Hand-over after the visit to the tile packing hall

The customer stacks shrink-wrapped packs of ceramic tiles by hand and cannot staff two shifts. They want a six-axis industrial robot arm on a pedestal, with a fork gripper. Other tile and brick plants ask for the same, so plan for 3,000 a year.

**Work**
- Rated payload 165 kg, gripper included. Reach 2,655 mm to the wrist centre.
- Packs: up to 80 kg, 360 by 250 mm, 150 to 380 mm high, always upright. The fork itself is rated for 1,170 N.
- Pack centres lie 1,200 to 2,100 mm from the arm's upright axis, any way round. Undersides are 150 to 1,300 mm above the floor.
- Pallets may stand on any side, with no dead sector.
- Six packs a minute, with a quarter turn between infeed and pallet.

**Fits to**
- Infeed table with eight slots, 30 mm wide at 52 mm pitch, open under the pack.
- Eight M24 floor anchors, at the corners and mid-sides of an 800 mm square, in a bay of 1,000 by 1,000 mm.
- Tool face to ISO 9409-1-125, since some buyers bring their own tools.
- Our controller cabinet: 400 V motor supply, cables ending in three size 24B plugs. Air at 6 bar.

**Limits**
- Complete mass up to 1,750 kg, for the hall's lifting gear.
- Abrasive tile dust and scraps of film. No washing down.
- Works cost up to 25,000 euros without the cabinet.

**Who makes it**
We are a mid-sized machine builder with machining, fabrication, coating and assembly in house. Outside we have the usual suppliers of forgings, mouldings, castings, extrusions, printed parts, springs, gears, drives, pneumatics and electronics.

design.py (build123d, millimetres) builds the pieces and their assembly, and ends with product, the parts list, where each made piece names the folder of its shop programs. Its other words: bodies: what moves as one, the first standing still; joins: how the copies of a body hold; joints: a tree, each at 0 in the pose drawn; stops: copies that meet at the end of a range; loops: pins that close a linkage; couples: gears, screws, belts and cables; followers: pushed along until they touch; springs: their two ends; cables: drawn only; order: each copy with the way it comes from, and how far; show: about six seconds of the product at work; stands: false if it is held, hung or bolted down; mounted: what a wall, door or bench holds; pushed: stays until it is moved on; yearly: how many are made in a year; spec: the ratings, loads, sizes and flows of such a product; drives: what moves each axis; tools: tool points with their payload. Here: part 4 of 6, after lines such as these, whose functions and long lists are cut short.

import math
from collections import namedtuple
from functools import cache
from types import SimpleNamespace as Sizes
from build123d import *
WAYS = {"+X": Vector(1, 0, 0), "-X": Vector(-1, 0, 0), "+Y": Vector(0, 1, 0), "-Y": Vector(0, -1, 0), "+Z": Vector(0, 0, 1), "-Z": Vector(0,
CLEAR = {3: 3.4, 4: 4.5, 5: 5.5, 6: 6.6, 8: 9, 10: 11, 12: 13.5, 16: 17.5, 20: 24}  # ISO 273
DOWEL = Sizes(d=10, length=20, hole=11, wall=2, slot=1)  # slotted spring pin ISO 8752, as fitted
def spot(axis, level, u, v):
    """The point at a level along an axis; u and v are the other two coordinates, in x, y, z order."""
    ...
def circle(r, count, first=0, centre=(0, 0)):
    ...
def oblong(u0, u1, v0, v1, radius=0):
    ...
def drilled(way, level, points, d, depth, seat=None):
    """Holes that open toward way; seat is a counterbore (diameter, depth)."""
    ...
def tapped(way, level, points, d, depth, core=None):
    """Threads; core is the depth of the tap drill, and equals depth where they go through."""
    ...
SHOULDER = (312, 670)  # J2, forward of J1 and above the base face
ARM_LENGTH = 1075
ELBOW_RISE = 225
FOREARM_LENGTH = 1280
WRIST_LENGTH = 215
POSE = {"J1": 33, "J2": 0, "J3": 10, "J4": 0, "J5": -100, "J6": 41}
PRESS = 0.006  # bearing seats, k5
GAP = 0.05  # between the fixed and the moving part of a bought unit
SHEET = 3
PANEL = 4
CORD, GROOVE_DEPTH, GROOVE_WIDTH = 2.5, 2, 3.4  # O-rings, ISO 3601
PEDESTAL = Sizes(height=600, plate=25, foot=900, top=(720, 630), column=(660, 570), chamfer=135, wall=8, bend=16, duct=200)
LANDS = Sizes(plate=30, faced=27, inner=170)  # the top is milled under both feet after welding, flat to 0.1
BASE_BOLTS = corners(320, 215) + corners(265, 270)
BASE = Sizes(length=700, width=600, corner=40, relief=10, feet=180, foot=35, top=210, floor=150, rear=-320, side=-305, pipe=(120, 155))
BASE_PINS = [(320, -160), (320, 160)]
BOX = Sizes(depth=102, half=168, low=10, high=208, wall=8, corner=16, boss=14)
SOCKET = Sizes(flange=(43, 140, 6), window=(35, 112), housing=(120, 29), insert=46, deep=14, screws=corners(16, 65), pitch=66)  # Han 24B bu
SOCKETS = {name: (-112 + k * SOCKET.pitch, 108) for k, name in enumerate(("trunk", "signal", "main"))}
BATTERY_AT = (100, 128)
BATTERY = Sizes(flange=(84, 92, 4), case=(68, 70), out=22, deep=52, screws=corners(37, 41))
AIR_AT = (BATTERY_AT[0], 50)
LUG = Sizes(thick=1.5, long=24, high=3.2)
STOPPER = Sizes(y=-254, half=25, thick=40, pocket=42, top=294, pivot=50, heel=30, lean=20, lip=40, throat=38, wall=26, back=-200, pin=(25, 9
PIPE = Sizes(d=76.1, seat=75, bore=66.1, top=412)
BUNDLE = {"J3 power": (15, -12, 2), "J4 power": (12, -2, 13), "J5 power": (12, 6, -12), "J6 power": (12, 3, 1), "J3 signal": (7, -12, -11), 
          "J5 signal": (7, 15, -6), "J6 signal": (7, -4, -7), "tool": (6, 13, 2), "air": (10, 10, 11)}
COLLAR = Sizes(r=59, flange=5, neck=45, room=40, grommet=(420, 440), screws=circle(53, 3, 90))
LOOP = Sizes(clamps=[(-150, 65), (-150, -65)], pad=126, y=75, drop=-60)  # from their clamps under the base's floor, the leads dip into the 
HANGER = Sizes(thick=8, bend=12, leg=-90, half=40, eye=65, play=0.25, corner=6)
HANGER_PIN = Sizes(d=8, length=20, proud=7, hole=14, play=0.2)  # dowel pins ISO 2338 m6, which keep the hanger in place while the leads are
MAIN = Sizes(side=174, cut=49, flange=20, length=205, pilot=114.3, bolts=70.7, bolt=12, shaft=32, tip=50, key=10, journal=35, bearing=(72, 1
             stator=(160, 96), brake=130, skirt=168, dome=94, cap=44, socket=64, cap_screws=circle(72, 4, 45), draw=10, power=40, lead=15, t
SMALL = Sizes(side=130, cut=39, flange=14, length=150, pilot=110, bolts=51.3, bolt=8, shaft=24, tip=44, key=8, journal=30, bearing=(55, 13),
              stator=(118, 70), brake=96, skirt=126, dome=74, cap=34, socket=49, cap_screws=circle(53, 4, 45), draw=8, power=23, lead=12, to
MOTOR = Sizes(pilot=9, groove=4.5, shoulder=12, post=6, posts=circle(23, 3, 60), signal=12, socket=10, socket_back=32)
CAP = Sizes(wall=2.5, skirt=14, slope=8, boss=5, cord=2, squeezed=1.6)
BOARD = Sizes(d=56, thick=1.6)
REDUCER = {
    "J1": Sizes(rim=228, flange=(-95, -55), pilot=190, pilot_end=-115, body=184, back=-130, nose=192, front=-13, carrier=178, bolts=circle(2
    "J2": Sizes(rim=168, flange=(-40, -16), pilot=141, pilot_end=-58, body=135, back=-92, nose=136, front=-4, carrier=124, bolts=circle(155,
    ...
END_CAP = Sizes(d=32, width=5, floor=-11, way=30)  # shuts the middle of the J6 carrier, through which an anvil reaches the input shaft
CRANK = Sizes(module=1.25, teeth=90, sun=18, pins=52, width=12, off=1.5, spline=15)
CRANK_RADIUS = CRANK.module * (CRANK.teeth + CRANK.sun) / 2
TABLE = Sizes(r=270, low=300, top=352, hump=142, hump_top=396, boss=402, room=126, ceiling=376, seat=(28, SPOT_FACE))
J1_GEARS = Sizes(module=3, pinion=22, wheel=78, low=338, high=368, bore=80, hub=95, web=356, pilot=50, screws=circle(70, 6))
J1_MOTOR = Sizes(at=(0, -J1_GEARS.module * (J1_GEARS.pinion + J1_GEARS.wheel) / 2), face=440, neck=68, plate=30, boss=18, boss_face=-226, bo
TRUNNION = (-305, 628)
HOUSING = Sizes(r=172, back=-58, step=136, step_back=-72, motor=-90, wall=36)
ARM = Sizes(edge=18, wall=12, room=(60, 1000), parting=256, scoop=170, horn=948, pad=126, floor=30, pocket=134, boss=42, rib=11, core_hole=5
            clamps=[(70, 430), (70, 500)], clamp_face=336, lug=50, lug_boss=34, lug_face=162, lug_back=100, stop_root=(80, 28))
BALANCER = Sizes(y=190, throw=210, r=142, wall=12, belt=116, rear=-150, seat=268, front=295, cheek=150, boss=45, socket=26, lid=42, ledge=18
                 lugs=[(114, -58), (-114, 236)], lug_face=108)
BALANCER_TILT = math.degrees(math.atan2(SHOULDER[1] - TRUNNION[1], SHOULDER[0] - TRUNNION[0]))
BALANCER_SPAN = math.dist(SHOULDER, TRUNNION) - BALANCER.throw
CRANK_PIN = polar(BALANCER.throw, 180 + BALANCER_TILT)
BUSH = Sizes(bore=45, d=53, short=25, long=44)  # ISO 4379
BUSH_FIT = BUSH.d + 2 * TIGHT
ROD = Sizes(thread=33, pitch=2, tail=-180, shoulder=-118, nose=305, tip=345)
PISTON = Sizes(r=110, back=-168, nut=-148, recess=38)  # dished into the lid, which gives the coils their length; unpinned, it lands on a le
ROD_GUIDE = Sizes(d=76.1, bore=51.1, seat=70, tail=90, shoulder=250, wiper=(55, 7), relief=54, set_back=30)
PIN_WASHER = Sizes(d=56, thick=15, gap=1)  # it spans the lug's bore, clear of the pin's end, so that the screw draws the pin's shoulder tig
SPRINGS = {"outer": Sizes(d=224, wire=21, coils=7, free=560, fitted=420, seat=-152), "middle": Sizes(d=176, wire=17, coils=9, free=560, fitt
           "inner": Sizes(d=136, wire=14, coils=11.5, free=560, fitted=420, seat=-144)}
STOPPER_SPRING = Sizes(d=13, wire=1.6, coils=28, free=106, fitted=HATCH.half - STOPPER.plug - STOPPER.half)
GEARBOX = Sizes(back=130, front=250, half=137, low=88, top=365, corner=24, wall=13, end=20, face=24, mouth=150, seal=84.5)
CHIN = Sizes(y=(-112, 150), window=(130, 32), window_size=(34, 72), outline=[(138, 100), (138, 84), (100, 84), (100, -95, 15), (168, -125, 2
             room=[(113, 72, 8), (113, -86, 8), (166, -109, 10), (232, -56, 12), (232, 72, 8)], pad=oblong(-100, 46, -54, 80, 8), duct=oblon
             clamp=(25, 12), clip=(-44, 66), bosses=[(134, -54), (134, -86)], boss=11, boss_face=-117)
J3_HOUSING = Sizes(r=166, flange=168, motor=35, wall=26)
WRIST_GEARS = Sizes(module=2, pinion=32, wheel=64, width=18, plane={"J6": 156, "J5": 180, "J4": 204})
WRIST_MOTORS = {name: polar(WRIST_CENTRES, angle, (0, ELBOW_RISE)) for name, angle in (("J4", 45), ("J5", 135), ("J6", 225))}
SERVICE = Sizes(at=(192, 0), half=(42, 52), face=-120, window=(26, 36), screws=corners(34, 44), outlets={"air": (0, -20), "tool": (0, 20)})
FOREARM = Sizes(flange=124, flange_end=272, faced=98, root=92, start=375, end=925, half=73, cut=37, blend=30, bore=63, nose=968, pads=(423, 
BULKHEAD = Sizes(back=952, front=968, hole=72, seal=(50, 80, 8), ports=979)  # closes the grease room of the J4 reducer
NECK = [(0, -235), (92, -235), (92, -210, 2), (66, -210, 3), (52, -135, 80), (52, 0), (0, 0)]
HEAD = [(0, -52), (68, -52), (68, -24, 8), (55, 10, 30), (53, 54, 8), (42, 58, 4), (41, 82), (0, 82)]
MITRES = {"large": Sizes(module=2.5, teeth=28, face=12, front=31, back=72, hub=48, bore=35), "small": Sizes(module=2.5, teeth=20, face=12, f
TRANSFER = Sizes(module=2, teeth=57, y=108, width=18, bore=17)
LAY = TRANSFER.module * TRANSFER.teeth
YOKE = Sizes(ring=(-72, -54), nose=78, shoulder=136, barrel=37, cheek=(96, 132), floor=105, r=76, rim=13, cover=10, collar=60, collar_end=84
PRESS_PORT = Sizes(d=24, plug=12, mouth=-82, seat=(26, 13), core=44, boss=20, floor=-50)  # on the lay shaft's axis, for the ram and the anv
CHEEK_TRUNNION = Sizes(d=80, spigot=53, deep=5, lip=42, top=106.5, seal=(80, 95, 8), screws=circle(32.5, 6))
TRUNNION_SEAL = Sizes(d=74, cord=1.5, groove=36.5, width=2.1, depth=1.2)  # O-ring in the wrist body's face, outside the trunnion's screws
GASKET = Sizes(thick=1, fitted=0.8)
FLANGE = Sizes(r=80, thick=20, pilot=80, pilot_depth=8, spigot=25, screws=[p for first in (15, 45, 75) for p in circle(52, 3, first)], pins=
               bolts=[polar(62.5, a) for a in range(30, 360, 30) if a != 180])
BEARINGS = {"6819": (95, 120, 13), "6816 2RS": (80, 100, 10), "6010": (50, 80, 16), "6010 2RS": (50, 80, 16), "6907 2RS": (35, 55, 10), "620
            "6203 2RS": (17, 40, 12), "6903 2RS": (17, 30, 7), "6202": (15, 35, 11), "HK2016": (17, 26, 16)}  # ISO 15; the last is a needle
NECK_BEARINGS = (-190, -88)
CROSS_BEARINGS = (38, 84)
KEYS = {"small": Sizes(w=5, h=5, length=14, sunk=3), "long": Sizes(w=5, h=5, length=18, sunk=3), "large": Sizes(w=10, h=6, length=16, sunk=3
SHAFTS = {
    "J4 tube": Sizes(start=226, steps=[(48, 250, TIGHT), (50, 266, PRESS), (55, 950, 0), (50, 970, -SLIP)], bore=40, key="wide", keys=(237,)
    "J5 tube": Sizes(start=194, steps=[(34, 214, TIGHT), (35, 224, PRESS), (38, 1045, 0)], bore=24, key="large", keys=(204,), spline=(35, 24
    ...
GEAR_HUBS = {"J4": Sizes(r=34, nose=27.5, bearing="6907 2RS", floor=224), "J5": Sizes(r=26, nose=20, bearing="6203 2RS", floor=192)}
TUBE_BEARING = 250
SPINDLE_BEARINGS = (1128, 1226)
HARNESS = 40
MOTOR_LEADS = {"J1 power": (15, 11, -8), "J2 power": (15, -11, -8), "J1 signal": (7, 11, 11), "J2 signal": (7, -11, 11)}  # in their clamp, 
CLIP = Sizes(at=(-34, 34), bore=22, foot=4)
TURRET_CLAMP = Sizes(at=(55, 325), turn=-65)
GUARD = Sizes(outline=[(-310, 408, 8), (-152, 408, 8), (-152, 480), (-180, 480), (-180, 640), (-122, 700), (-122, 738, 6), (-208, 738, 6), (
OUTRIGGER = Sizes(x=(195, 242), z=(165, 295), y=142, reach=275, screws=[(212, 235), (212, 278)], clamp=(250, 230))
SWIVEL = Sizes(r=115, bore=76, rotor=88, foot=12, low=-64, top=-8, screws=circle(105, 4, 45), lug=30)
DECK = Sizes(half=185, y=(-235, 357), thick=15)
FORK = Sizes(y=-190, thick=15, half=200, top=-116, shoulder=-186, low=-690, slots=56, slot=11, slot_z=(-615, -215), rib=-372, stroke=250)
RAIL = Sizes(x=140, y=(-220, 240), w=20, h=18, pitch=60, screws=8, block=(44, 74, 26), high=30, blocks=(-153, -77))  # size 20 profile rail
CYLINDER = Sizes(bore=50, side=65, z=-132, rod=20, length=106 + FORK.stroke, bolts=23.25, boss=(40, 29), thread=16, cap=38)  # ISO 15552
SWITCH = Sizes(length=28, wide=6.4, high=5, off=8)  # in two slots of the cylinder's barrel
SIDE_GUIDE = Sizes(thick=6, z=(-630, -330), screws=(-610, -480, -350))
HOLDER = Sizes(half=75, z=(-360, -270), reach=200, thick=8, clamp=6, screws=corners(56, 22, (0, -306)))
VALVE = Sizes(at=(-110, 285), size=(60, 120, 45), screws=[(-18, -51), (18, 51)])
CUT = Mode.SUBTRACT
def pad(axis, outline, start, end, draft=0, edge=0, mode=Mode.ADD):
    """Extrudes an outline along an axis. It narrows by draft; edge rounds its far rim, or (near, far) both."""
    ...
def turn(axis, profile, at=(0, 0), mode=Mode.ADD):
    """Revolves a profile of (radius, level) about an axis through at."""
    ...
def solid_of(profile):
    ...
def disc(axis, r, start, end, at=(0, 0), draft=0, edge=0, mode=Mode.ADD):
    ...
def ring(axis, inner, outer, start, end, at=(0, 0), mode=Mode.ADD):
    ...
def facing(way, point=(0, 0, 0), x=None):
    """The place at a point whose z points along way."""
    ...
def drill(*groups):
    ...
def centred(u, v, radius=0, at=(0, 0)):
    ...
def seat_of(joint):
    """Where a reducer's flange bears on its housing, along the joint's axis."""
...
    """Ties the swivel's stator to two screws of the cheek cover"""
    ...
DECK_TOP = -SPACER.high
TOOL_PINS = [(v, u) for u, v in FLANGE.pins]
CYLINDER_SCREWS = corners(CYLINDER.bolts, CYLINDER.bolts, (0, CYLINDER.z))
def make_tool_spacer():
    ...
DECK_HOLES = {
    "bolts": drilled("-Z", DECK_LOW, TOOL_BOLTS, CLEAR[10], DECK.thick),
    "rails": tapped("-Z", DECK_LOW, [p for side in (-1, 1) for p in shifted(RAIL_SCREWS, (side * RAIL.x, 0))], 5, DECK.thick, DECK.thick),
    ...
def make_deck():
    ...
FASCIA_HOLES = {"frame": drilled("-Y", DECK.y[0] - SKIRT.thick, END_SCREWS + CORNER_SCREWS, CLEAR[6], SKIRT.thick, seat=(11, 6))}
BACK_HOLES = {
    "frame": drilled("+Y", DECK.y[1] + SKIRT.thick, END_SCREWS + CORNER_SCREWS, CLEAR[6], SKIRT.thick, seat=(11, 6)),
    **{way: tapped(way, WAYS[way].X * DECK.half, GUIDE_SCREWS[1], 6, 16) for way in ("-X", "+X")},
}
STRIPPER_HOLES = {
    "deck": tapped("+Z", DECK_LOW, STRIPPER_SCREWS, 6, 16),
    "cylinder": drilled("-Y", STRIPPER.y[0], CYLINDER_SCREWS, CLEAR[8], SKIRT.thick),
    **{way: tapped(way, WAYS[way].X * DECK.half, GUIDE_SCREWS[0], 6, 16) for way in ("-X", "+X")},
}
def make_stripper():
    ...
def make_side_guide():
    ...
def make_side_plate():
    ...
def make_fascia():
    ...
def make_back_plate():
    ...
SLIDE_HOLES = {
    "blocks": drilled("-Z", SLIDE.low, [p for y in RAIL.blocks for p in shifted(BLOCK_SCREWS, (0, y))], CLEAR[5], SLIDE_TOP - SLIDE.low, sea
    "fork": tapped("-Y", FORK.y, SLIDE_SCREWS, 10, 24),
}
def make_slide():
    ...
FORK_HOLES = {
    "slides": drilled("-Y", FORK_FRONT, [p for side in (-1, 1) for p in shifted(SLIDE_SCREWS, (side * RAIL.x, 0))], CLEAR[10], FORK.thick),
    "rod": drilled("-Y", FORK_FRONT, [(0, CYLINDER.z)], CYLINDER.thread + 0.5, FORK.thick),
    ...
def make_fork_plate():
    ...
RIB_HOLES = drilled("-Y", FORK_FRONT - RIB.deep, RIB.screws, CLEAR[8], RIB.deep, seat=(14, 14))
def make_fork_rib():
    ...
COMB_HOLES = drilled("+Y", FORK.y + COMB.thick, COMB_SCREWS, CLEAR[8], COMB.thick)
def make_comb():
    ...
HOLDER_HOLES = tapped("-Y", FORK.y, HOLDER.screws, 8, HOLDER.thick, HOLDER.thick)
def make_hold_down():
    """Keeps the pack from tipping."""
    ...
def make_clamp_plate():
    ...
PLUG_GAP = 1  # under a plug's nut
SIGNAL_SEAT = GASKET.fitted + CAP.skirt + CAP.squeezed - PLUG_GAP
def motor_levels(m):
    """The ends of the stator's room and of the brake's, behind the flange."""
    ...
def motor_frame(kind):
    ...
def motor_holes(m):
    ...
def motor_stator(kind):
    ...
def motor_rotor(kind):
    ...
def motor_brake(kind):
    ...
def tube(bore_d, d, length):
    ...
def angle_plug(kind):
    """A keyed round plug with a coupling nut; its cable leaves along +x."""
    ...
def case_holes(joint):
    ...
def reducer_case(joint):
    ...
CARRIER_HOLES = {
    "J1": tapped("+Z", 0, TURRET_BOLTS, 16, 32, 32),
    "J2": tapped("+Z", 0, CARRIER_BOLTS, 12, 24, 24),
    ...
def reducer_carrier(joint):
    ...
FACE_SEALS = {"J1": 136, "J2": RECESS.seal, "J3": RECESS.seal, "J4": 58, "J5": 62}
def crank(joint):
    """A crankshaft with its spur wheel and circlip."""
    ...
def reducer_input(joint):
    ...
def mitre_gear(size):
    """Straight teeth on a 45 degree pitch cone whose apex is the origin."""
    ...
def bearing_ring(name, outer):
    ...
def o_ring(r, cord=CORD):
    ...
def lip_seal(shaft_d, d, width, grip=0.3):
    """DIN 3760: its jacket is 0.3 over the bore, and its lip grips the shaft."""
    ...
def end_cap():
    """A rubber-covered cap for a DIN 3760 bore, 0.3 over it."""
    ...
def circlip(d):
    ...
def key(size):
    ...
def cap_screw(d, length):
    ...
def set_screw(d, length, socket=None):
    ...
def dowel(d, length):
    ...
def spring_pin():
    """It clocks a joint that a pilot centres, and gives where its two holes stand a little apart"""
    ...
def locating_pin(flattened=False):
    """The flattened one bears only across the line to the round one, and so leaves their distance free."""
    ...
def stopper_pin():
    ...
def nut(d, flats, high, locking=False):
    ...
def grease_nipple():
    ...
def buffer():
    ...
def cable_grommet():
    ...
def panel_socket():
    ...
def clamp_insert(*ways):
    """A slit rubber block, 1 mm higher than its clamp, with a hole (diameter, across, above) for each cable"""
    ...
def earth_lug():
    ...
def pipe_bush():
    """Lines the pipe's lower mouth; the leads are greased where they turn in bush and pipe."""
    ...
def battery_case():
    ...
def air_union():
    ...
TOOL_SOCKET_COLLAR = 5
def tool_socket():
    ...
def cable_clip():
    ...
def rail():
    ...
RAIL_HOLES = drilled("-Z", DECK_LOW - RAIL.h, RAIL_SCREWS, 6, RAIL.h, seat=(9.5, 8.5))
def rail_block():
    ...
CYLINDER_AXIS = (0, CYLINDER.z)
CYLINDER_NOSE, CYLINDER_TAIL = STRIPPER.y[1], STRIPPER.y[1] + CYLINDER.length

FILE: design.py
CYLINDER_HOLES = tapped("-Y", CYLINDER_NOSE, CYLINDER_SCREWS, 8, 16, 16)
ROD_TIP = FORK.y - 38
BARREL_SIDE = 2 - CYLINDER.side / 2
PISTON_MIDDLE = (CYLINDER_NOSE + CYLINDER_TAIL - FORK.stroke) / 2
# A switch lies beside the piston's magnet at each end of its stroke
SWITCHES = {"open": (PISTON_MIDDLE, CYLINDER.z - SWITCH.off), "shut": (PISTON_MIDDLE + FORK.stroke, CYLINDER.z + SWITCH.off)}


def cylinder_barrel():
    c = CYLINDER
    with BuildPart() as part:
        pad("Y", centred(c.side - 4, c.side - 4, 9, CYLINDER_AXIS), CYLINDER_NOSE, CYLINDER_TAIL)
        for _, z in SWITCHES.values():
            pad("Y", centred(2 * SWITCH.high, SWITCH.wide, 0, (BARREL_SIDE, z)), CYLINDER_NOSE, CYLINDER_TAIL, mode=CUT)
        for end, way in ((CYLINDER_NOSE, 1), (CYLINDER_TAIL, -1)):
            pad("Y", centred(c.side, c.side, 5, CYLINDER_AXIS), end, end + way * c.cap)
        disc("Y", c.boss[0] / 2, CYLINDER_NOSE, CYLINDER_NOSE - c.boss[1], CYLINDER_AXIS)
        disc("Y", c.bore / 2, CYLINDER_NOSE + c.cap, CYLINDER_TAIL - c.cap, CYLINDER_AXIS, mode=CUT)
        disc("Y", c.rod / 2 + GAP, CYLINDER_NOSE - c.boss[1], CYLINDER_NOSE + c.cap, CYLINDER_AXIS, mode=CUT)
        drill(CYLINDER_HOLES)
    return part.part


@cache
def cylinder_switch():
    """It drops into its slot, and a screw spreads it against the slot's walls"""
    with BuildPart() as part:
        pad("X", centred(SWITCH.length, SWITCH.wide + 2 * PRESS, 1), 0, SWITCH.high)
    return part.part


def cylinder_rod():
    c = CYLINDER
    front, back = CYLINDER_NOSE + c.cap, CYLINDER_TAIL - c.cap - FORK.stroke
    with BuildPart() as part:
        turn("Y", solid_of([(c.thread / 2, ROD_TIP), (c.thread / 2, FORK.y), (13, FORK.y), (13, FORK.y + 6), (c.rod / 2, FORK.y + 6), (c.rod / 2, front),
                            (c.bore / 2 - GAP, front), (c.bore / 2 - GAP, back)]), CYLINDER_AXIS)
    return part.part


SWIVEL_RACE = (SWIVEL.low + 10, SWIVEL.top - 10)
STATOR_FACE = YOKE.cheek[1] + GASKET.fitted + YOKE.cover
STATOR_HOLES = tapped("+X", STATOR_FACE, [(v, WRIST_LENGTH - u) for u, v in STRAP_SCREWS], 6, 12, 12)
ROTOR_HOLES = tapped("-Z", DECK_TOP, SWIVEL.screws, 6, SWIVEL.foot, SWIVEL.foot)


def swivel_rotor():
    s = SWIVEL
    with BuildPart() as part:
        turn("Z", [(s.bore, DECK_TOP), (s.r, DECK_TOP), (s.r, DECK_TOP + s.foot, 1), (s.rotor, DECK_TOP + s.foot), (s.rotor, s.top), (s.bore, s.top)])
        ring("Z", s.bore, s.rotor + 3, *SWIVEL_RACE)
        drill(ROTOR_HOLES)
    return part.part


def swivel_stator():
    s = SWIVEL
    with BuildPart() as part:
        turn("Z", [(s.rotor + GAP, s.low), (s.r, s.low, 4), (s.r, s.top, 4), (s.rotor + GAP, s.top)])
        pad("X", oblong(-s.lug, s.lug, s.low + 5, s.top - 5, 4), s.r - 10, STATOR_FACE)
        disc("Z", s.rotor + 3 + GAP, SWIVEL_RACE[0] - GAP, SWIVEL_RACE[1] + GAP, mode=CUT)
        drill(STATOR_HOLES)
    return part.part


@cache
def sensor():
    with BuildPart() as part:
        turn("Z", solid_of([(3, -10), (3, 0), (7, 0), (7, 14)]))
        pad("Z", centred(22, 32, 6), 12, 46, edge=(3, 5))
    return part.part


def valve_block():
    with BuildPart() as part:
        pad("Z", centred(*VALVE.size[:2], 4), 0, 8)
        pad("Z", centred(VALVE.size[0], VALVE.size[1] - 36, 4), 0, VALVE.size[2], edge=3)
        drill(drilled("-Z", 0, VALVE.screws, CLEAR[5], 8))
    return part.part


# ================================================================ frames of the links

ON_BASE = Pos(0, 0, PEDESTAL.height) * Rot(0, 0, -90)
ON_TURRET = ON_BASE * Rot(0, 0, POSE["J1"])
ON_ARM = ON_TURRET * Pos(SHOULDER[0], 0, SHOULDER[1]) * Rot(0, POSE["J2"], 0)
ON_ELBOW = ON_ARM * Pos(0, 0, ARM_LENGTH) * Rot(0, -POSE["J3"], 0)
ON_FOREARM = ON_ELBOW * Pos(0, 0, ELBOW_RISE)
ON_SHAFTS = ON_FOREARM * facing("+X")
ON_WRIST = ON_FOREARM * Pos(FOREARM_LENGTH, 0, 0) * Rot(POSE["J4"], 0, 0)
ON_YOKE = ON_WRIST * Rot(0, -POSE["J5"], 0)
ON_FLANGE = ON_YOKE * facing("+X", (WRIST_LENGTH - FLANGE.thick, 0, 0)) * Rot(0, 0, POSE["J6"] + 90)
ON_GRIPPER = ON_FLANGE * facing("-Z", (0, 0, FLANGE.thick), "-Y")
ON_BALANCER = ON_TURRET * Pos(TRUNNION[0], BALANCER.y, TRUNNION[1]) * Rot(0, 90 - BALANCER_TILT, 0)
ON_LID = ON_BALANCER * facing("-Z", (0, 0, BALANCER.rear))
ON_CRANK_PIN = ON_ARM * facing("+Y", spot("Y", 0, *CRANK_PIN))
ON_TRUNNIONS = [ON_TURRET * facing(way, spot("Y", y, *TRUNNION)) for way, y in zip(("-Y", "+Y"), TRUNNION_FACES)]
ON_BOX = ON_BASE * facing("-X", (BASE.rear - GASKET.fitted, 0, 0), "-Y")
ON_PANEL = ON_BOX * Pos(0, 0, BOX.depth + GASKET.fitted)
ON_STOPPER = ON_BASE * facing("-Y", (0, STOPPER.y, STOPPER.pivot))

ON_STOPPER_SPRINGS = [ON_BASE * facing(way, (WAYS[way].X * STOPPER.half, STOPPER.y, STOPPER.spring_z)) for way in ("+X", "-X")]
ON_STATOR = ON_YOKE * facing("-X", (WRIST_LENGTH, 0, 0))
ON_SERVICE = ON_ELBOW * facing("-Y", spot("Y", SERVICE.face, *SERVICE.at))
ON_J5_COVER = ON_YOKE * facing("-Y", (0, seat_of("J5"), 0))
ON_CHEEK = ON_YOKE * facing("+Y", (0, YOKE.cheek[1] + GASKET.fitted, 0))
ON_CLAMPS = [ON_ARM * facing("+Y", spot("Y", ARM.clamp_face, *at)) for at in ARM.clamps] + [ON_ELBOW * facing("+X", (OUTRIGGER.x[1], *OUTRIGGER.clamp), "+Z")]
ON_CLAMPS += [ON_TURRET * Pos(*TURRET_CLAMP.at, TABLE.top) * Rot(0, 0, TURRET_CLAMP.turn), *[ON_BASE * facing("-Z", (*at, LOOP.pad - HANGER.thick), "+Y") for at in LOOP.clamps],
              ON_ELBOW * facing("+X", (GEARBOX.front, *CHIN.clamp), "+Z")]
ON_LOW_COLLAR = ON_BASE * facing("-Z", (0, 0, LOW_COLLAR), "+Y")
ON_CHIN_CLIP = ON_ELBOW * facing("+X", (GEARBOX.front, *CHIN.clip), "-Z")
ON_UNIONS = [ON_PANEL * Pos(*AIR_AT), ON_SERVICE * Pos(*SERVICE.outlets["air"])]
ON_TOOL_SOCKET = ON_SERVICE * Pos(*SERVICE.outlets["tool"])
ON_TOOL_PLUG = ON_TOOL_SOCKET * Pos(0, 0, PANEL + TOOL_SOCKET_COLLAR)
UNDER_PEDESTAL_TOP = [ON_BASE * facing("-Z", (*p, -LANDS.faced)) for p in BASE_BOLTS]
ON_BUFFERS = [ON_TURRET * Location(p) for p in J2_BUFFERS] + [ON_ARM * Location(p) for p in J3_BUFFERS]

CASE_AT = {
    "J1": ON_BASE * Pos(0, 0, REDUCER["J1"].face),
    "J2": ON_TURRET * facing("+Y", spot("Y", REDUCER["J2"].face, *SHOULDER)),
    "J3": ON_ELBOW * facing("+Y", (0, REDUCER["J3"].face, 0)),
    "J4": ON_SHAFTS * Pos(0, 0, REDUCER["J4"].face),
    "J5": ON_YOKE * facing("+Y", (0, REDUCER["J5"].face, 0)),
    "J6": ON_YOKE * facing("+X", (REDUCER["J6"].face, 0, 0)),
}
CARRIER_AT = {
    "J1": ON_TURRET * Pos(0, 0, REDUCER["J1"].face),
    **{joint: ON_ARM * facing("+Y", spot("Y", REDUCER[joint].face, *at), "-X") for joint, at in ARM_ENDS.items()},
    "J4": ON_WRIST * facing("+X", (NECK[0][1], 0, 0)),
    "J5": ON_WRIST * facing("+Y", (0, REDUCER["J5"].face, 0)),
    "J6": ON_FLANGE,
}
MOTOR_AT = {
    "J1": ON_TURRET * facing("-Z", (*J1_MOTOR.at, J1_MOTOR.face)),
    "J2": ON_TURRET * facing("+Y", spot("Y", HOUSING.motor, *SHOULDER), "-Z"),
    "J3": ON_ELBOW * facing("+Y", (0, J3_HOUSING.motor, 0), "-Z"),
    **{joint: ON_ELBOW * facing("+X", (GEARBOX.back, *at), "-Z" if at[0] > 0 else "-Y") for joint, at in WRIST_MOTORS.items()},
}
AXES = list(MOTOR_AT)
MAIN_AXES, WRIST_AXES = AXES[:3], AXES[3:]
MOTOR_OF = {joint: MAIN if joint in MAIN_AXES else SMALL for joint in AXES}
CAP_AT = {joint: MOTOR_AT[joint] * facing("-Z", (0, 0, -m.length)) for joint, m in MOTOR_OF.items()}
POWER_AT = {joint: MOTOR_AT[joint] * facing("+X", (m.side / 2, 0, MOTOR.socket_back - m.length), "+Z") for joint, m in MOTOR_OF.items()}
SIGNAL_AT = {joint: CAP_AT[joint] * Pos(m.socket, 0, SIGNAL_SEAT) for joint, m in MOTOR_OF.items()}


def at(frame, *point):
    return (frame * Pos(*point)).position


def toward(frame, *way):
    return (at(frame, *way) - frame.position).normalized()


def meshed(gear, teeth, mate, mate_teeth):
    """The mate's place, turned about its axis until its teeth stand in the gear's gaps."""
    sides = []
    for own, other in ((gear, mate), (mate, gear)):
        p = at(own.inverse() * other, 0, 0, 1)
        sides.append((math.degrees(math.atan2(p.Y, p.X)), toward(own, -p.Y, p.X, 0)))
    (angle, run), (mate_angle, mate_run) = sides
    return mate * Rot(0, 0, mate_angle + round(run.dot(mate_run)) * (180 - angle * teeth) / mate_teeth)


ROTOR_AT = {**MOTOR_AT, "J1": meshed(ON_TURRET, J1_GEARS.wheel, MOTOR_AT["J1"], J1_GEARS.pinion),
            **{joint: meshed(ON_SHAFTS, WRIST_GEARS.wheel, MOTOR_AT[joint], WRIST_GEARS.pinion) for joint in WRIST_AXES}}
CRANKS_AT = {joint: [meshed(ROTOR_AT[joint], CRANK.sun, CARRIER_AT[joint] * Pos(*p), CRANK.teeth) for p in circle(CRANK_RADIUS, 3, 90)] for joint in ARM_ENDS}
LARGE, LITTLE = MITRES["large"].teeth, MITRES["small"].teeth
J5_MITRE = meshed(ON_WRIST * facing("-X"), LARGE, ON_WRIST * facing("-Y"), LARGE)
CROSS_AT = meshed(ON_WRIST * facing("-X"), LITTLE, ON_WRIST * facing("+Y"), LITTLE)
LAY_AT = meshed(CROSS_AT, TRANSFER.teeth, ON_YOKE * facing("+Y", (LAY, 0, 0)), TRANSFER.teeth)
J6_MITRE = meshed(LAY_AT, LITTLE, ON_YOKE * facing("+X", (LAY, 0, 0)), LITTLE)
SHAFT_AT = {**{f"{name}-1": ON_SHAFTS for name in SHAFTS}, "Cross shaft-1": CROSS_AT, "Cross shaft-2": LAY_AT}
KEYED = {size: [(copy, level) for copy in SHAFT_AT for level in SHAFTS[copy[:-2]].keys if SHAFTS[copy[:-2]].key == size] for size in KEYS}

# Rolling bearings: (place, the copy in its bore, the copy round it)
BEARINGS_AT = {
    "6819": [(ON_TURRET * Pos(0, 0, J1_BEARING), "J1 centre gear-1", "Turret-1")],
    "6010 2RS": [(ON_SHAFTS * Pos(0, 0, TUBE_BEARING), "J4 tube-1", "Forearm-1"), (ON_WRIST * facing("+X", (NECK_BEARINGS[0], 0, 0)), "J5 sleeve-1", "Wrist body-1")],
    "6010": [(ON_WRIST * facing("+X", (NECK_BEARINGS[1], 0, 0)), "J5 sleeve-1", "Wrist body-1")],
    **{hub.bearing: [(ON_SHAFTS * Pos(0, 0, hub.floor - BEARINGS[hub.bearing][2]), within, f"{joint} centre gear-1")] for (joint, hub), within in zip(GEAR_HUBS.items(), ("J5 tube-1", "J6 shaft-1"))},
    "6202": [(ON_SHAFTS * Pos(0, 0, SHAFTS["J6 shaft"].start), "J6 shaft-1", "Elbow casing-1")],
    **{name: [(ON_SHAFTS * Pos(0, 0, z), "J6 spindle-1", "J5 sleeve-1")] for name, z in zip(("6903 2RS", "HK2016"), SPINDLE_BEARINGS)},
    **{name: [(CROSS_AT * Pos(0, 0, z), "Cross shaft-1", holder), (LAY_AT * Pos(0, 0, z), "Cross shaft-2", "Wrist yoke-1")]
       for name, z, holder in zip(("6204", "6204 2RS"), CROSS_BEARINGS, ("Wrist body-1", "Cheek trunnion-1"))},
    "6816 2RS": [(ON_WRIST * facing("+Y", (0, CHEEK_BEARING, 0)), "Cheek trunnion-1", "Wrist yoke-1")],
}
# Dowels: the piece that they are pressed into, its frame and their holes
DOWELS = [
    ("Deck", ON_GRIPPER, DECK_HOLES["dowels"]),
    *[(link, frame, holes) for link, frame, group in (
        ("Base", ON_BASE, BASE_HOLES), ("Turret", ON_TURRET, TURRET_HOLES), ("Lower arm", ON_ARM, ARM_HOLES), ("Elbow casing", ON_ELBOW, ELBOW_HOLES), ("Forearm", ON_FOREARM, FOREARM_HOLES),
        ("Wrist body", ON_WRIST, WRIST_HOLES), ("Wrist yoke", ON_YOKE, YOKE_HOLES), ("Tool flange", ON_FLANGE, FLANGE_HOLES)) for name, holes in group.items() if name.endswith("dowel")],
]
DOWEL_AT = [(piece, frame * facing(holes.way, p)) for piece, frame, holes in DOWELS for p in holes.points]


def some(holes, start, end=None):
    return holes._replace(points=holes.points[start:end])


# Grease ports: a nipple in the first hole, and a seal bolt in the second
GREASE = [("turret", ON_TURRET, TURRET_HOLES["J1 grease"]), ("turret", ON_TURRET, TURRET_HOLES["J2 grease"]), ("elbow", ON_ELBOW, ELBOW_HOLES["J3 grease"]),
          ("elbow", ON_ELBOW, ELBOW_HOLES["gearbox grease"]), ("yoke", ON_CHEEK, CHEEK_COVER_HOLES["grease"]), ("wrist", ON_WRIST, WRIST_HOLES["grease"]),
          *[("turret", frame, TRUNNION_GREASE) for frame in ON_TRUNNIONS], ("lower arm", ON_CRANK_PIN, CRANK_PIN_GREASE[0]),
          ("turret", ON_TURRET, TURRET_HOLES["pinion grease"]), ("elbow", ON_FOREARM, FOREARM_HOLES["grease"]), ("yoke", ON_YOKE, YOKE_HOLES["grease"])]
# Ports with a flush plug
DRAINS = [("yoke", ON_J5_COVER, J5_COVER_HOLES["grease"]), ("base", ON_BASE, BASE_HOLES["drain"]), ("elbow", ON_FOREARM, FOREARM_HOLES["drain"]), ("yoke", ON_YOKE, YOKE_HOLES["drain"]),
          *[("base", ON_BOX, some(BOX_PORTS, k)) for k in (0, 1)]]
MOTOR_BODY = {joint: "turret" if joint in ("J1", "J2") else "elbow" for joint in AXES}

# Reducers, motors and links take class 12.9 screws at full torque. Every screw, the balancer's rod and its nut go in with thread locker;
# plugs, nipples and seal bolts with thread sealant.
# Socket cap screws, ISO 4762: thread, length, and their sets (body, frame, holes, height of the head over the holes' mouths)
SCREWS = {
    "Base bolt": (20, 100, [("base", ON_BASE, BASE_HOLES["feet"], 3)]),
    "Box screw": (8, 120, [("base", ON_BASE, BASE_HOLES["box"], BOX.depth + PANEL + 2 * GASKET.fitted)]),
    "Socket screw": (4, 10, [("base", ON_PANEL, some(PANEL_HOLES, 0, -4), SOCKET.flange[2]), ("base", ON_PANEL, some(PANEL_HOLES, -4), BATTERY.flange[2])]),
    "Cover screw": (8, 14, [("base", ON_BASE, BASE_HOLES["hatch"], SHEET), ("turret", ON_TURRET, TURRET_HOLES["guard"], SHEET)]),
    "Earth screw": (8, 12, [("base", ON_BASE, BASE_HOLES["earth"], LUG.thick)]),
    **{f"{joint} draw bolt": (MAIN.draw, length, [(f"{joint} rotor", ROTOR_AT[joint], draw_hole(joint), 0)]) for joint, length in zip(MAIN_AXES, (30, 55, 110))},
    "Wrist draw bolt": (SMALL.draw, 25, [(f"{joint} rotor", ROTOR_AT[joint], draw_hole(joint), 0) for joint in WRIST_AXES]),
    "J1 case screw": (16, 70, [("base", CASE_AT["J1"], case_holes("J1"), 0)]),
    "J1 gear screw": (8, 30, [("J1 centre gear", ON_TURRET, J1_GEAR_HOLES, 0)]),
    "Turret screw": (16, 70, [("turret", ON_TURRET, TURRET_HOLES["carrier"], 0)]),
    "Dog screw": (16, 50, [("turret", ON_TURRET, TURRET_HOLES["dog"], 0)]),
    "Main motor screw": (12, 40, [("turret", ON_TURRET, TURRET_HOLES["J1 motor"], MAIN.flange), ("turret", ON_TURRET, TURRET_HOLES["J2 motor"], MAIN.flange), ("elbow", ON_ELBOW, ELBOW_HOLES["J3 motor"], MAIN.flange)]),
    "Case screw": (12, 45, [("turret", CASE_AT["J2"], case_holes("J2"), 0), ("elbow", CASE_AT["J3"], case_holes("J3"), 0)]),
    "Carrier screw": (12, 45, [("lower arm", ON_ARM, ARM_HOLES[joint], 0) for joint in ARM_ENDS]),
    "Trunnion screw": (8, 25, [("turret", frame, PIN_HOLES, 0) for frame in ON_TRUNNIONS]),
    "Lid screw": (8, 30, [("balancer", ON_LID, LID_HOLES, 0)]),
    "Pin screw": (16, 40, [("lower arm", ON_CRANK_PIN, CRANK_PIN_HOLE, PIN_WASHER.gap + PIN_WASHER.thick)]),
    "Forearm screw": (10, 35, [("elbow", ON_ELBOW, ELBOW_HOLES["forearm"], FOREARM.flange_end - GEARBOX.front)]),
    "Wrist motor screw": (8, 25, [("elbow", ON_ELBOW, ELBOW_HOLES["wrist motors"], SMALL.flange)]),
    "J4 case screw": (8, 45, [("elbow", CASE_AT["J4"], case_holes("J4"), 0)]),
    "Wrist screw": (8, 40, [("wrist", CARRIER_AT["J4"], CARRIER_HOLES["J4"], WRIST_HOLES["flange"].depth)]),
    "J5 carrier screw": (10, 55, [("wrist", CARRIER_AT["J5"], CARRIER_HOLES["J5"], 0)]),
    "J5 case screw": (8, 45, [("yoke", ON_J5_COVER, J5_COVER_HOLES["rim"], 0)]),
    "J6 case screw": (8, 30, [("yoke", CASE_AT["J6"], case_holes("J6"), 0)]),
    "Cheek trunnion screw": (6, 30, [("wrist", ON_WRIST * facing("+Y"), CHEEK_TRUNNION_HOLES, 0)]),
    "Cheek screw": (6, 20, [("yoke", ON_CHEEK, some(CHEEK_COVER_HOLES["rim"], 0, -2), 0)]),
    "Strap screw": (6, 25, [("yoke", ON_CHEEK, some(CHEEK_COVER_HOLES["rim"], -2), SHEET)]),
    "Flange screw": (10, 25, [("flange", ON_FLANGE, FLANGE_HOLES["carrier"], 0)]),
    "Cap screw": (4, 20, [(MOTOR_BODY[joint], MOTOR_AT[joint], motor_holes(m)[0], GASKET.fitted + CAP.skirt) for joint, m in MOTOR_OF.items()]),
    "Board screw": (3, 6, [(MOTOR_BODY[joint], MOTOR_AT[joint], motor_holes(m)[1], BOARD.thick) for joint, m in MOTOR_OF.items()]),
    "Fitting screw": (6, 12, [("elbow", ON_ELBOW, ELBOW_HOLES["service"], PANEL), ("turret", ON_TURRET, COLLAR_HOLES, 0), ("yoke", ON_STATOR, STATOR_HOLES, SHEET),
                              ("base", ON_BASE, HANGER_HOLES["collar"], COLLAR.flange)]),
    "Clamp screw": (8, 12, [(body, ON_CLAMPS[k], CLAMP_HOLES, 0) for body, k in (("lower arm", 0), ("lower arm", 1), ("turret", 3), ("elbow", 6))]
                    + [("elbow", ON_ELBOW, OUTRIGGER_HOLES["foot"], 0)]),
    "Hanger screw": (8, 20, [("base", ON_CLAMPS[k], CLAMP_HOLES, 0) for k in (4, 5)]),
    "Outrigger screw": (8, 20, [("elbow", ON_CLAMPS[2], CLAMP_HOLES, 0)]),
    "Clip screw": (10, 14, [("elbow", ON_FOREARM, FOREARM_HOLES["pads"], CLIP.foot), ("elbow", ON_ELBOW, ELBOW_HOLES["clip"], CLIP.foot)]),
    "Drain screw": (10, 10, [(body, frame, some(holes, 1), 0) for body, frame, holes in GREASE]),
    "Tool screw": (10, 110, [("flange", ON_GRIPPER, DECK_HOLES["bolts"], 0)]),
    "Rail screw": (5, 20, [("flange", ON_GRIPPER * Pos(side * RAIL.x, 0), RAIL_HOLES, 0) for side in (-1, 1)] + [("flange", ON_GRIPPER, DECK_HOLES["valve"], 8)]),
    "Frame screw": (6, 20, [("flange", ON_GRIPPER, DECK_HOLES[side], 6) for side in ("left", "right")] + [("flange", ON_GRIPPER, holes["frame"], 0) for holes in (BACK_HOLES, FASCIA_HOLES)]),
    "Stripper screw": (6, 20, [("flange", ON_GRIPPER, DECK_HOLES["stripper"], 0)]),
    "Guide screw": (6, 20, [("flange", ON_GRIPPER, holes[way], SIDE_GUIDE.thick) for holes in (STRIPPER_HOLES, BACK_HOLES) for way in ("-X", "+X")]),
    "Swivel screw": (6, 25, [("flange", ON_GRIPPER, DECK_HOLES["swivel"], 0)]),
    "Cylinder screw": (8, 25, [("flange", ON_GRIPPER, STRIPPER_HOLES["cylinder"], 0)]),
    "Slide screw": (5, 30, [("fork", ON_GRIPPER * Pos(side * RAIL.x, 0), SLIDE_HOLES["blocks"], 0) for side in (-1, 1)]),
    "Fork screw": (10, 35, [("fork", ON_GRIPPER, FORK_HOLES["slides"], 0)]),
    "Rib screw": (8, 30, [("fork", ON_GRIPPER, RIB_HOLES, 0)]),
    "Comb screw": (8, 25, [("fork", ON_GRIPPER, COMB_HOLES, 0)]),
    "Hold-down screw": (8, 30, [("fork", ON_GRIPPER, HOLDER_HOLES, FORK.thick + HOLDER.clamp)]),
}


def mouths(frame, holes, lift=0):
    sunk = holes.seat[1] if holes.seat else 0
    return [frame * facing(holes.way, p) * Pos(0, 0, lift - sunk) for p in holes.points]


def screws(name):
    d, length, sets = SCREWS[name]
    return [place * cap_screw(d, length) for _, frame, holes, lift in sets for place in mouths(frame, holes, lift)]


def rings(name, outer):
    return [place * bearing_ring(name, outer) for place, *_ in BEARINGS_AT[name]]


def keys(size):
    return [SHAFT_AT[copy] * Pos(key_floor(copy[:-2], level), 0, level) * key(size) for copy, level in KEYED[size]]


def motor_bearings(joints):
    m = MOTOR_OF[joints[0]]
    return [MOTOR_AT[joint] * Pos(0, 0, z) * tube(m.journal + 2 * GAP, *m.bearing) for joint in joints for z in motor_levels(m)[::2]]


def case_seal(joint):
    r = REDUCER[joint]
    return CASE_AT[joint] * Pos(0, 0, r.flange[0] - MOTOR.groove) * o_ring(r.pilot - GROOVE_DEPTH)


def face_seal(joint):
    return CARRIER_AT[joint] * Pos(0, 0, CORD / 2 - GROOVE_DEPTH) * o_ring(FACE_SEALS[joint] + 0.5)


def spring(s):
    return tube(s.d - 2 * s.wire, s.d, s.fitted)


def make_stopper_spring():
    return spring(STOPPER_SPRING)


def make_outer_spring():
    return spring(SPRINGS["outer"])


def make_middle_spring():
    return spring(SPRINGS["middle"])


def make_inner_spring():
    return spring(SPRINGS["inner"])


if __name__ == "__main__":
    j2_crank, j3_crank, shell = crank("J2"), crank("J3"), make_pedestal_shell()
    assembly = Compound(children=[
        ON_BASE * Pos(0, 0, -PEDESTAL.height) * make_pedestal_foot(),  # Pedestal foot-1
        *[ON_BASE * Pos(0, 0, PEDESTAL.plate - PEDESTAL.height) * Rot(0, 0, a) * shell for a in (0, 180)],  # Pedestal shell
        ON_BASE * Pos(0, 0, -LANDS.faced) * make_pedestal_top(),  # Pedestal top-1
        ON_BASE * Pos(*BASE_PINS[0]) * locating_pin(),  # Round pin-1
        ON_BASE * Pos(*BASE_PINS[1]) * locating_pin(flattened=True),  # Diamond pin-1
        ON_BASE * make_base(),  # Base-1
        *[place * tube(21, 37, 3) for place in mouths(ON_BASE, BASE_HOLES["feet"]) + UNDER_PEDESTAL_TOP],  # Base washer
        *[place * Pos(0, 0, 3) * nut(20, 30, 18, True) for place in UNDER_PEDESTAL_TOP],  # Base nut
        ON_BOX * make_connector_box(),  # Connector box-1

        *[place * Pos(0, 0, -GASKET.fitted) * make_box_gasket() for place in (ON_BOX, ON_PANEL)],  # Box gasket
        ON_PANEL * make_connector_panel(),  # Connector panel-1
        *[ON_PANEL * Pos(*p, PANEL) * panel_socket() for p in SOCKETS.values()],  # Panel socket
        ON_PANEL * Pos(*BATTERY_AT, PANEL) * battery_case(),  # Battery case-1
        *[place * Pos(0, 0, PANEL) * air_union() for place in ON_UNIONS],  # Air union
        *[place * Pos(0, 0, -8) * nut(16, 24, 8) for place in (*ON_UNIONS, ON_TOOL_SOCKET)],  # Union nut
        ON_TOOL_SOCKET * Pos(0, 0, PANEL) * tool_socket(),  # Tool socket-1
        ON_TOOL_PLUG * angle_plug("signal"),  # Tool plug-1
        ON_BASE * facing("-Y", (0, BASE.side, 0)) * make_hatch_cover(),  # Hatch cover-1
        ON_STOPPER * Pos(0, 0, -STOPPER.thick / 2) * make_stopper(),  # Stopper-1
        mouths(ON_BASE, BASE_HOLES["stopper pin"], -BASE_HOLES["stopper pin"].depth)[0] * stopper_pin(),  # Stopper pin-1
        *[place * make_stopper_spring() for place in ON_STOPPER_SPRINGS],  # Stopper spring
        *[place * Pos(0, 0, STOPPER_SPRING.fitted + STOPPER.plug) * set_screw(STOPPER.plug, STOPPER.plug) for place in ON_STOPPER_SPRINGS],  # Spring plug
        ON_TURRET * make_stop_dog(),  # Stop dog-1
        *[place * Pos(0, 0, -DOWEL.length / 2) * spring_pin() for _, place in DOWEL_AT],  # Dowel
        mouths(ON_BASE, BASE_HOLES["earth"])[0] * earth_lug(),  # Earth lug-1
        ON_BASE * make_cable_pipe(),  # Cable pipe-1
        ON_BASE * pipe_bush(),  # Pipe bush-1
        ON_BASE * make_cable_hanger(),  # Cable hanger-1
        *[place * dowel(HANGER_PIN.d + 2 * PRESS, HANGER_PIN.length) for place in mouths(ON_BASE, BASE_HOLES["hanger pins"], HANGER_PIN.proud - HANGER_PIN.length)],  # Hanger pin
        *[place * make_grommet_collar() for place in (ON_TURRET, ON_LOW_COLLAR)],  # Grommet collar
        *[place * cable_grommet() for place in (ON_TURRET * Pos(0, 0, COLLAR.grommet[0]), ON_BASE * Pos(0, 0, LOW_GROMMET[0]))],  # Cable grommet
        CASE_AT["J1"] * reducer_case("J1"),  # J1 case-1
        CARRIER_AT["J1"] * reducer_carrier("J1"),  # J1 carrier-1
        CARRIER_AT["J1"] * reducer_input("J1"),  # J1 input-1
        case_seal("J1"),  # J1 case seal-1
        face_seal("J1"),  # J1 face seal-1
        ON_TURRET * make_j1_centre_gear(),  # J1 centre gear-1
        ROTOR_AT["J1"] * make_j1_pinion(),  # J1 pinion-1
        ON_TURRET * make_turret(),  # Turret-1
        ON_TURRET * Pos(0, 0, TABLE.boss - 14) * lip_seal(PIPE.seat, 95, 10),  # Pipe seal-1
        ON_TURRET * facing("-Y", (0, GUARD.y - 22, 0)) * make_cable_guard(),  # Cable guard-1
        CASE_AT["J2"] * reducer_case("J2"),  # J2 case-1
        CARRIER_AT["J2"] * reducer_carrier("J2"),  # J2 carrier-1
        *[place * j2_crank for place in CRANKS_AT["J2"]],  # J2 crank
        case_seal("J2"),  # J2 case seal-1
        face_seal("J2"),  # J2 face seal-1
        ROTOR_AT["J2"] * make_j2_input_gear(),  # J2 input gear-1
        ON_ARM * make_lower_arm(),  # Lower arm-1
        *[place * buffer() for place in ON_BUFFERS],  # Buffer
        ON_BALANCER * make_balancer_can(),  # Balancer can-1
        ON_LID * make_balancer_lid(),  # Balancer lid-1
        ON_BALANCER * Pos(0, 0, SPRINGS["outer"].seat) * make_outer_spring(),  # Outer spring-1
        ON_BALANCER * Pos(0, 0, SPRINGS["middle"].seat) * make_middle_spring(),  # Middle spring-1
        ON_BALANCER * Pos(0, 0, SPRINGS["inner"].seat) * make_inner_spring(),  # Inner spring-1
        ON_BALANCER * make_piston(),  # Piston-1
        ON_BALANCER * make_balancer_rod(),  # Balancer rod-1
        ON_BALANCER * Pos(0, 0, PISTON.nut - 26) * nut(ROD.thread, 50, 26),  # Rod nut-1
        ON_BALANCER * Pos(0, 0, BALANCER_SPAN) * make_rod_eye(),  # Rod eye-1
        ON_BALANCER * make_rod_guide(),  # Rod guide-1
        *[ON_BALANCER * Pos(0, 0, z) * tube(BUSH.bore, BUSH_FIT, BUSH.short) for z in ROD_BUSHES],  # Rod bush
        ON_BALANCER * Pos(0, 0, WIPER_FLOOR) * lip_seal(BUSH.bore, *ROD_GUIDE.wiper, grip=1.2),  # Rod wiper-1
        *[ON_BALANCER * facing(way) * Pos(0, 0, BALANCER.cheek - BUSH.short) * tube(BUSH.bore, BUSH_FIT, BUSH.short) for way in ("-Y", "+Y")],  # Trunnion bush
        ON_BALANCER * facing("+Y", (0, -BUSH.long / 2, BALANCER_SPAN)) * tube(BUSH.bore, BUSH_FIT, BUSH.long),  # Eye bush-1
        ON_TRUNNIONS[0] * make_right_trunnion(),  # Right trunnion-1
        ON_TRUNNIONS[1] * make_left_trunnion(),  # Left trunnion-1
        ON_CRANK_PIN * make_crank_pin(),  # Crank pin-1
        ON_CRANK_PIN * Pos(0, 0, ARM.lug_back - PIN_WASHER.thick) * make_pin_washer(),  # Pin washer-1
        CASE_AT["J3"] * reducer_case("J3"),  # J3 case-1
        CARRIER_AT["J3"] * reducer_carrier("J3"),  # J3 carrier-1
        *[place * j3_crank for place in CRANKS_AT["J3"]],  # J3 crank
        case_seal("J3"),  # J3 case seal-1
        face_seal("J3"),  # J3 face seal-1
        ROTOR_AT["J3"] * make_j3_input_gear(),  # J3 input gear-1
        ON_ELBOW * make_elbow_casing(),  # Elbow casing-1
        ON_SERVICE * make_service_plate(),  # Service plate-1
        ON_ELBOW * make_outrigger(),  # Outrigger-1
        ON_FOREARM * make_forearm(),  # Forearm-1
        ON_SHAFTS * Pos(0, 0, GEARBOX.front + CORD / 2 - GROOVE_DEPTH) * o_ring(GEARBOX.seal + 0.5),  # Forearm seal-1
        ROTOR_AT["J4"] * make_j4_pinion(),  # J4 pinion-1
        ROTOR_AT["J5"] * make_j5_pinion(),  # J5 pinion-1
        ROTOR_AT["J6"] * make_j6_pinion(),  # J6 pinion-1
        ON_SHAFTS * make_j4_centre_gear(),  # J4 centre gear-1
        ON_SHAFTS * make_j5_centre_gear(),  # J5 centre gear-1
        ON_SHAFTS * make_j6_centre_gear(),  # J6 centre gear-1
        ON_SHAFTS * make_j4_tube(),  # J4 tube-1
        ON_SHAFTS * make_j5_tube(),  # J5 tube-1
        ON_SHAFTS * make_j6_shaft(),  # J6 shaft-1
        ON_SHAFTS * Pos(0, 0, TUBE_SEAL) * lip_seal(*BULKHEAD.seal),  # Tube seal-1
        ON_SHAFTS * make_j6_coupling(),  # J6 coupling-1
        ON_SHAFTS * make_j5_sleeve(),  # J5 sleeve-1
        ON_SHAFTS * make_j6_spindle(),  # J6 spindle-1
        CASE_AT["J4"] * reducer_case("J4"),  # J4 case-1
        CARRIER_AT["J4"] * reducer_carrier("J4"),  # J4 carrier-1
        CASE_AT["J4"] * reducer_input("J4"),  # J4 input-1
        case_seal("J4"),  # J4 case seal-1
        face_seal("J4"),  # J4 face seal-1
        ON_WRIST * make_wrist_body(),  # Wrist body-1
        *[place * mitre_gear("large") for place in (ON_WRIST * facing("-X"), J5_MITRE)],  # Large mitre gear
        *[place * mitre_gear("small") for place in (ON_WRIST * facing("-X"), CROSS_AT, LAY_AT, J6_MITRE)],  # Small mitre gear
        *[place * make_cross_shaft() for place in (CROSS_AT, LAY_AT)],  # Cross shaft
        *[place * make_transfer_gear() for place in (CROSS_AT, LAY_AT)],  # Transfer gear
        ON_YOKE * make_wrist_yoke(),  # Wrist yoke-1
        mouths(ON_YOKE, YOKE_HOLES["press port"])[0] * set_screw(PRESS_PORT.d, PRESS_PORT.plug, PRESS_PORT.plug / 2),  # Port plug-1
        ON_WRIST * facing("+Y") * make_cheek_trunnion(),  # Cheek trunnion-1
        ON_WRIST * facing("+Y", (0, HEAD[-1][1] + TRUNNION_SEAL.cord / 2 - TRUNNION_SEAL.depth, 0)) * o_ring(TRUNNION_SEAL.d / 2, TRUNNION_SEAL.cord),  # Trunnion seal-1
        ON_YOKE * facing("+Y", (0, YOKE.collar_end + 1, 0)) * lip_seal(*CHEEK_TRUNNION.seal),  # Cheek seal-1
        ON_CHEEK * Pos(0, 0, -GASKET.fitted) * make_cheek_gasket(),  # Cheek gasket-1
        ON_CHEEK * make_cheek_cover(),  # Cheek cover-1
        CASE_AT["J5"] * reducer_case("J5"),  # J5 case-1
        CARRIER_AT["J5"] * reducer_carrier("J5"),  # J5 carrier-1
        J5_MITRE * facing("-Z", (0, 0, -REDUCER["J5"].face)) * reducer_input("J5"),  # J5 input-1
        case_seal("J5"),  # J5 case seal-1
        face_seal("J5"),  # J5 face seal-1
        ON_J5_COVER * make_j5_cover(),  # J5 cover-1
        *[mouths(frame, holes, -1)[0] * set_screw(10, 10) for _, frame, holes in DRAINS],  # Drain plug
        CASE_AT["J6"] * reducer_case("J6"),  # J6 case-1
        CARRIER_AT["J6"] * reducer_carrier("J6"),  # J6 carrier-1
        J6_MITRE * Pos(0, 0, REDUCER["J6"].face - LAY) * reducer_input("J6"),  # J6 input-1
        CARRIER_AT["J6"] * Pos(0, 0, END_CAP.floor) * end_cap(),  # J6 end cap-1
        case_seal("J6"),  # J6 case seal-1
        ON_FLANGE * make_tool_flange(),  # Tool flange-1
        *rings("6819", False),  # Inner ring 6819
        *rings("6819", True),  # Outer ring 6819
        *rings("6816 2RS", False),  # Inner ring 6816 2RS
        *rings("6816 2RS", True),  # Outer ring 6816 2RS
        *rings("6010", False),  # Inner ring 6010
        *rings("6010", True),  # Outer ring 6010
        *rings("6010 2RS", False),  # Inner ring 6010 2RS
        *rings("6010 2RS", True),  # Outer ring 6010 2RS
        *rings("6907 2RS", False),  # Inner ring 6907 2RS
        *rings("6907 2RS", True),  # Outer ring 6907 2RS
        *rings("6204", False),  # Inner ring 6204
        *rings("6204", True),  # Outer ring 6204
        *rings("6204 2RS", False),  # Inner ring 6204 2RS
        *rings("6204 2RS", True),  # Outer ring 6204 2RS
        *rings("6203 2RS", False),  # Inner ring 6203 2RS
        *rings("6203 2RS", True),  # Outer ring 6203 2RS
        *rings("6903 2RS", False),  # Inner ring 6903 2RS
        *rings("6903 2RS", True),  # Outer ring 6903 2RS
        *rings("6202", False),  # Inner ring 6202
        *rings("6202", True),  # Outer ring 6202
        *rings("HK2016", False),  # Inner ring HK2016
        *rings("HK2016", True),  # Outer ring HK2016
        *[place * circlip(80) for place in (ON_WRIST * facing("-X", (NECK_BEARINGS[0], 0, 0)), ON_FOREARM * facing("-X", (TUBE_BEARING, 0, 0)))],  # Large circlip
        *[place * Pos(0, 0, CROSS_CIRCLIP) * circlip(47) for place in (CROSS_AT, LAY_AT)],  # Small circlip
        ON_FOREARM * facing("-X", (SPINDLE_BEARINGS[0], 0, 0)) * circlip(30),  # Spindle circlip-1
        *keys("wide"),  # Wide key
        *keys("large"),  # Large key
        *keys("small"),  # Small key
        *keys("long"),  # Long key
        *[MOTOR_AT[joint] * motor_frame("main") for joint in MAIN_AXES],  # Main motor
        *[MOTOR_AT[joint] * motor_stator("main") for joint in MAIN_AXES],  # Main stator
        *[ROTOR_AT[joint] * motor_rotor("main") for joint in MAIN_AXES],  # Main rotor
        *[MOTOR_AT[joint] * motor_brake("main") for joint in MAIN_AXES],  # Main brake
        *motor_bearings(MAIN_AXES),  # Main motor bearing
        *[MOTOR_AT[joint] * Pos(0, 0, MOTOR.groove) * o_ring(MAIN.pilot / 2 - GROOVE_DEPTH) for joint in MAIN_AXES],  # Main motor seal
        *[CAP_AT[joint] * Pos(0, 0, GASKET.fitted) * make_main_cap() for joint in MAIN_AXES],  # Main cap
        *[CAP_AT[joint] * make_main_cap_gasket() for joint in MAIN_AXES],  # Main cap gasket
        *[POWER_AT[joint] * angle_plug("main") for joint in MAIN_AXES],  # Main power plug
        *[MOTOR_AT[joint] * motor_frame("wrist") for joint in WRIST_AXES],  # Wrist motor
        *[MOTOR_AT[joint] * motor_stator("wrist") for joint in WRIST_AXES],  # Wrist stator
        *[ROTOR_AT[joint] * motor_rotor("wrist") for joint in WRIST_AXES],  # Wrist rotor
        *[MOTOR_AT[joint] * motor_brake("wrist") for joint in WRIST_AXES],  # Wrist brake
        *motor_bearings(WRIST_AXES),  # Wrist motor bearing
        *[MOTOR_AT[joint] * Pos(0, 0, MOTOR.groove) * o_ring(SMALL.pilot / 2 - GROOVE_DEPTH) for joint in WRIST_AXES],  # Wrist motor seal
        *[CAP_AT[joint] * Pos(0, 0, GASKET.fitted) * make_wrist_cap() for joint in WRIST_AXES],  # Wrist cap
        *[CAP_AT[joint] * make_wrist_cap_gasket() for joint in WRIST_AXES],  # Wrist cap gasket
        *[POWER_AT[joint] * angle_plug("wrist") for joint in WRIST_AXES],  # Wrist power plug
        *[CAP_AT[joint] * Pos(0, 0, MOTOR.post) * make_encoder_board() for joint in AXES],  # Encoder board
        *[SIGNAL_AT[joint] * Pos(0, 0, PLUG_GAP - CAP.squeezed / 2) * o_ring(MOTOR.signal / 2, CAP.cord) for joint in AXES],  # Socket seal
        *[SIGNAL_AT[joint] * angle_plug("signal") for joint in AXES],  # Encoder plug
        *[place * make_harness_clamp() for place in ON_CLAMPS],  # Harness clamp
        *[place * clamp_insert((HARNESS, 0, 0)) for place in ON_CLAMPS[:3]],  # Harness insert
        *[ON_CLAMPS[k] * clamp_insert(*BUNDLE.values()) for k in (3, 4, 6)],  # Trunk insert
        ON_CLAMPS[5] * clamp_insert(*MOTOR_LEADS.values()),  # Lead insert-1
        *[place * cable_clip() for place in (*mouths(ON_FOREARM, FOREARM_HOLES["pads"]), ON_CHIN_CLIP)],  # Cable clip
        *[mouths(frame, holes)[0] * grease_nipple() for _, frame, holes in GREASE],  # Grease nipple
        ON_GRIPPER * make_tool_spacer(),  # Tool spacer-1
        ON_GRIPPER * Pos(*TOOL_PINS[0], -DOWEL.length / 2) * spring_pin(),  # Tool pin-1
        ON_GRIPPER * swivel_rotor(),  # Swivel rotor-1
        ON_STATOR * swivel_stator(),  # Swivel stator-1
        ON_CHEEK * Pos(0, 0, YOKE.cover) * make_torque_strap(),  # Torque strap-1
        ON_GRIPPER * make_deck(),  # Deck-1
        *[ON_GRIPPER * place * make_side_plate() for place in (Pos(0, sum(DECK.y)) * Rot(0, 0, 180), Pos())],  # Side plate
        ON_GRIPPER * make_fascia(),  # Fascia-1
        ON_GRIPPER * make_back_plate(),  # Back plate-1
        ON_GRIPPER * make_stripper(),  # Stripper-1
        *[ON_GRIPPER * Pos(x, 0) * make_side_guide() for x in (-DECK.half - SIDE_GUIDE.thick, DECK.half)],  # Side guide
        *[ON_GRIPPER * Pos(side * RAIL.x, 0) * rail() for side in (-1, 1)],  # Rail
        *[ON_GRIPPER * Pos(side * RAIL.x, y) * rail_block() for side in (-1, 1) for y in RAIL.blocks],  # Rail block
        *[ON_GRIPPER * Pos(side * RAIL.x, 0) * make_slide() for side in (-1, 1)],  # Slide
        ON_GRIPPER * cylinder_barrel(),  # Cylinder-1
        ON_GRIPPER * cylinder_rod(),  # Cylinder rod-1
        *[ON_GRIPPER * Pos(BARREL_SIDE, *p) * cylinder_switch() for p in SWITCHES.values()],  # Cylinder switch
        mouths(ON_GRIPPER, FORK_HOLES["rod"])[0] * nut(CYLINDER.thread, 24, 14.8, True),  # Cylinder nut-1
        ON_GRIPPER * make_fork_plate(),  # Fork plate-1
        ON_GRIPPER * make_fork_rib(),  # Fork rib-1
        ON_GRIPPER * make_comb(),  # Comb-1
        ON_GRIPPER * make_hold_down(),  # Hold down-1
        ON_GRIPPER * make_clamp_plate(),  # Clamp plate-1
        *[place * sensor() for place in mouths(ON_GRIPPER, FORK_HOLES["sensors"])],  # Sensor
        ON_GRIPPER * Pos(*VALVE.at, DECK_TOP) * valve_block(),  # Valve block-1
        *screws("Base bolt"),  # Base bolt
        *screws("Box screw"),  # Box screw
        *screws("Socket screw"),  # Socket screw
        *screws("Cover screw"),  # Cover screw
        *screws("Earth screw"),  # Earth screw
        *screws("J1 draw bolt"),  # J1 draw bolt
        *screws("J2 draw bolt"),  # J2 draw bolt
        *screws("J3 draw bolt"),  # J3 draw bolt
        *screws("Wrist draw bolt"),  # Wrist draw bolt
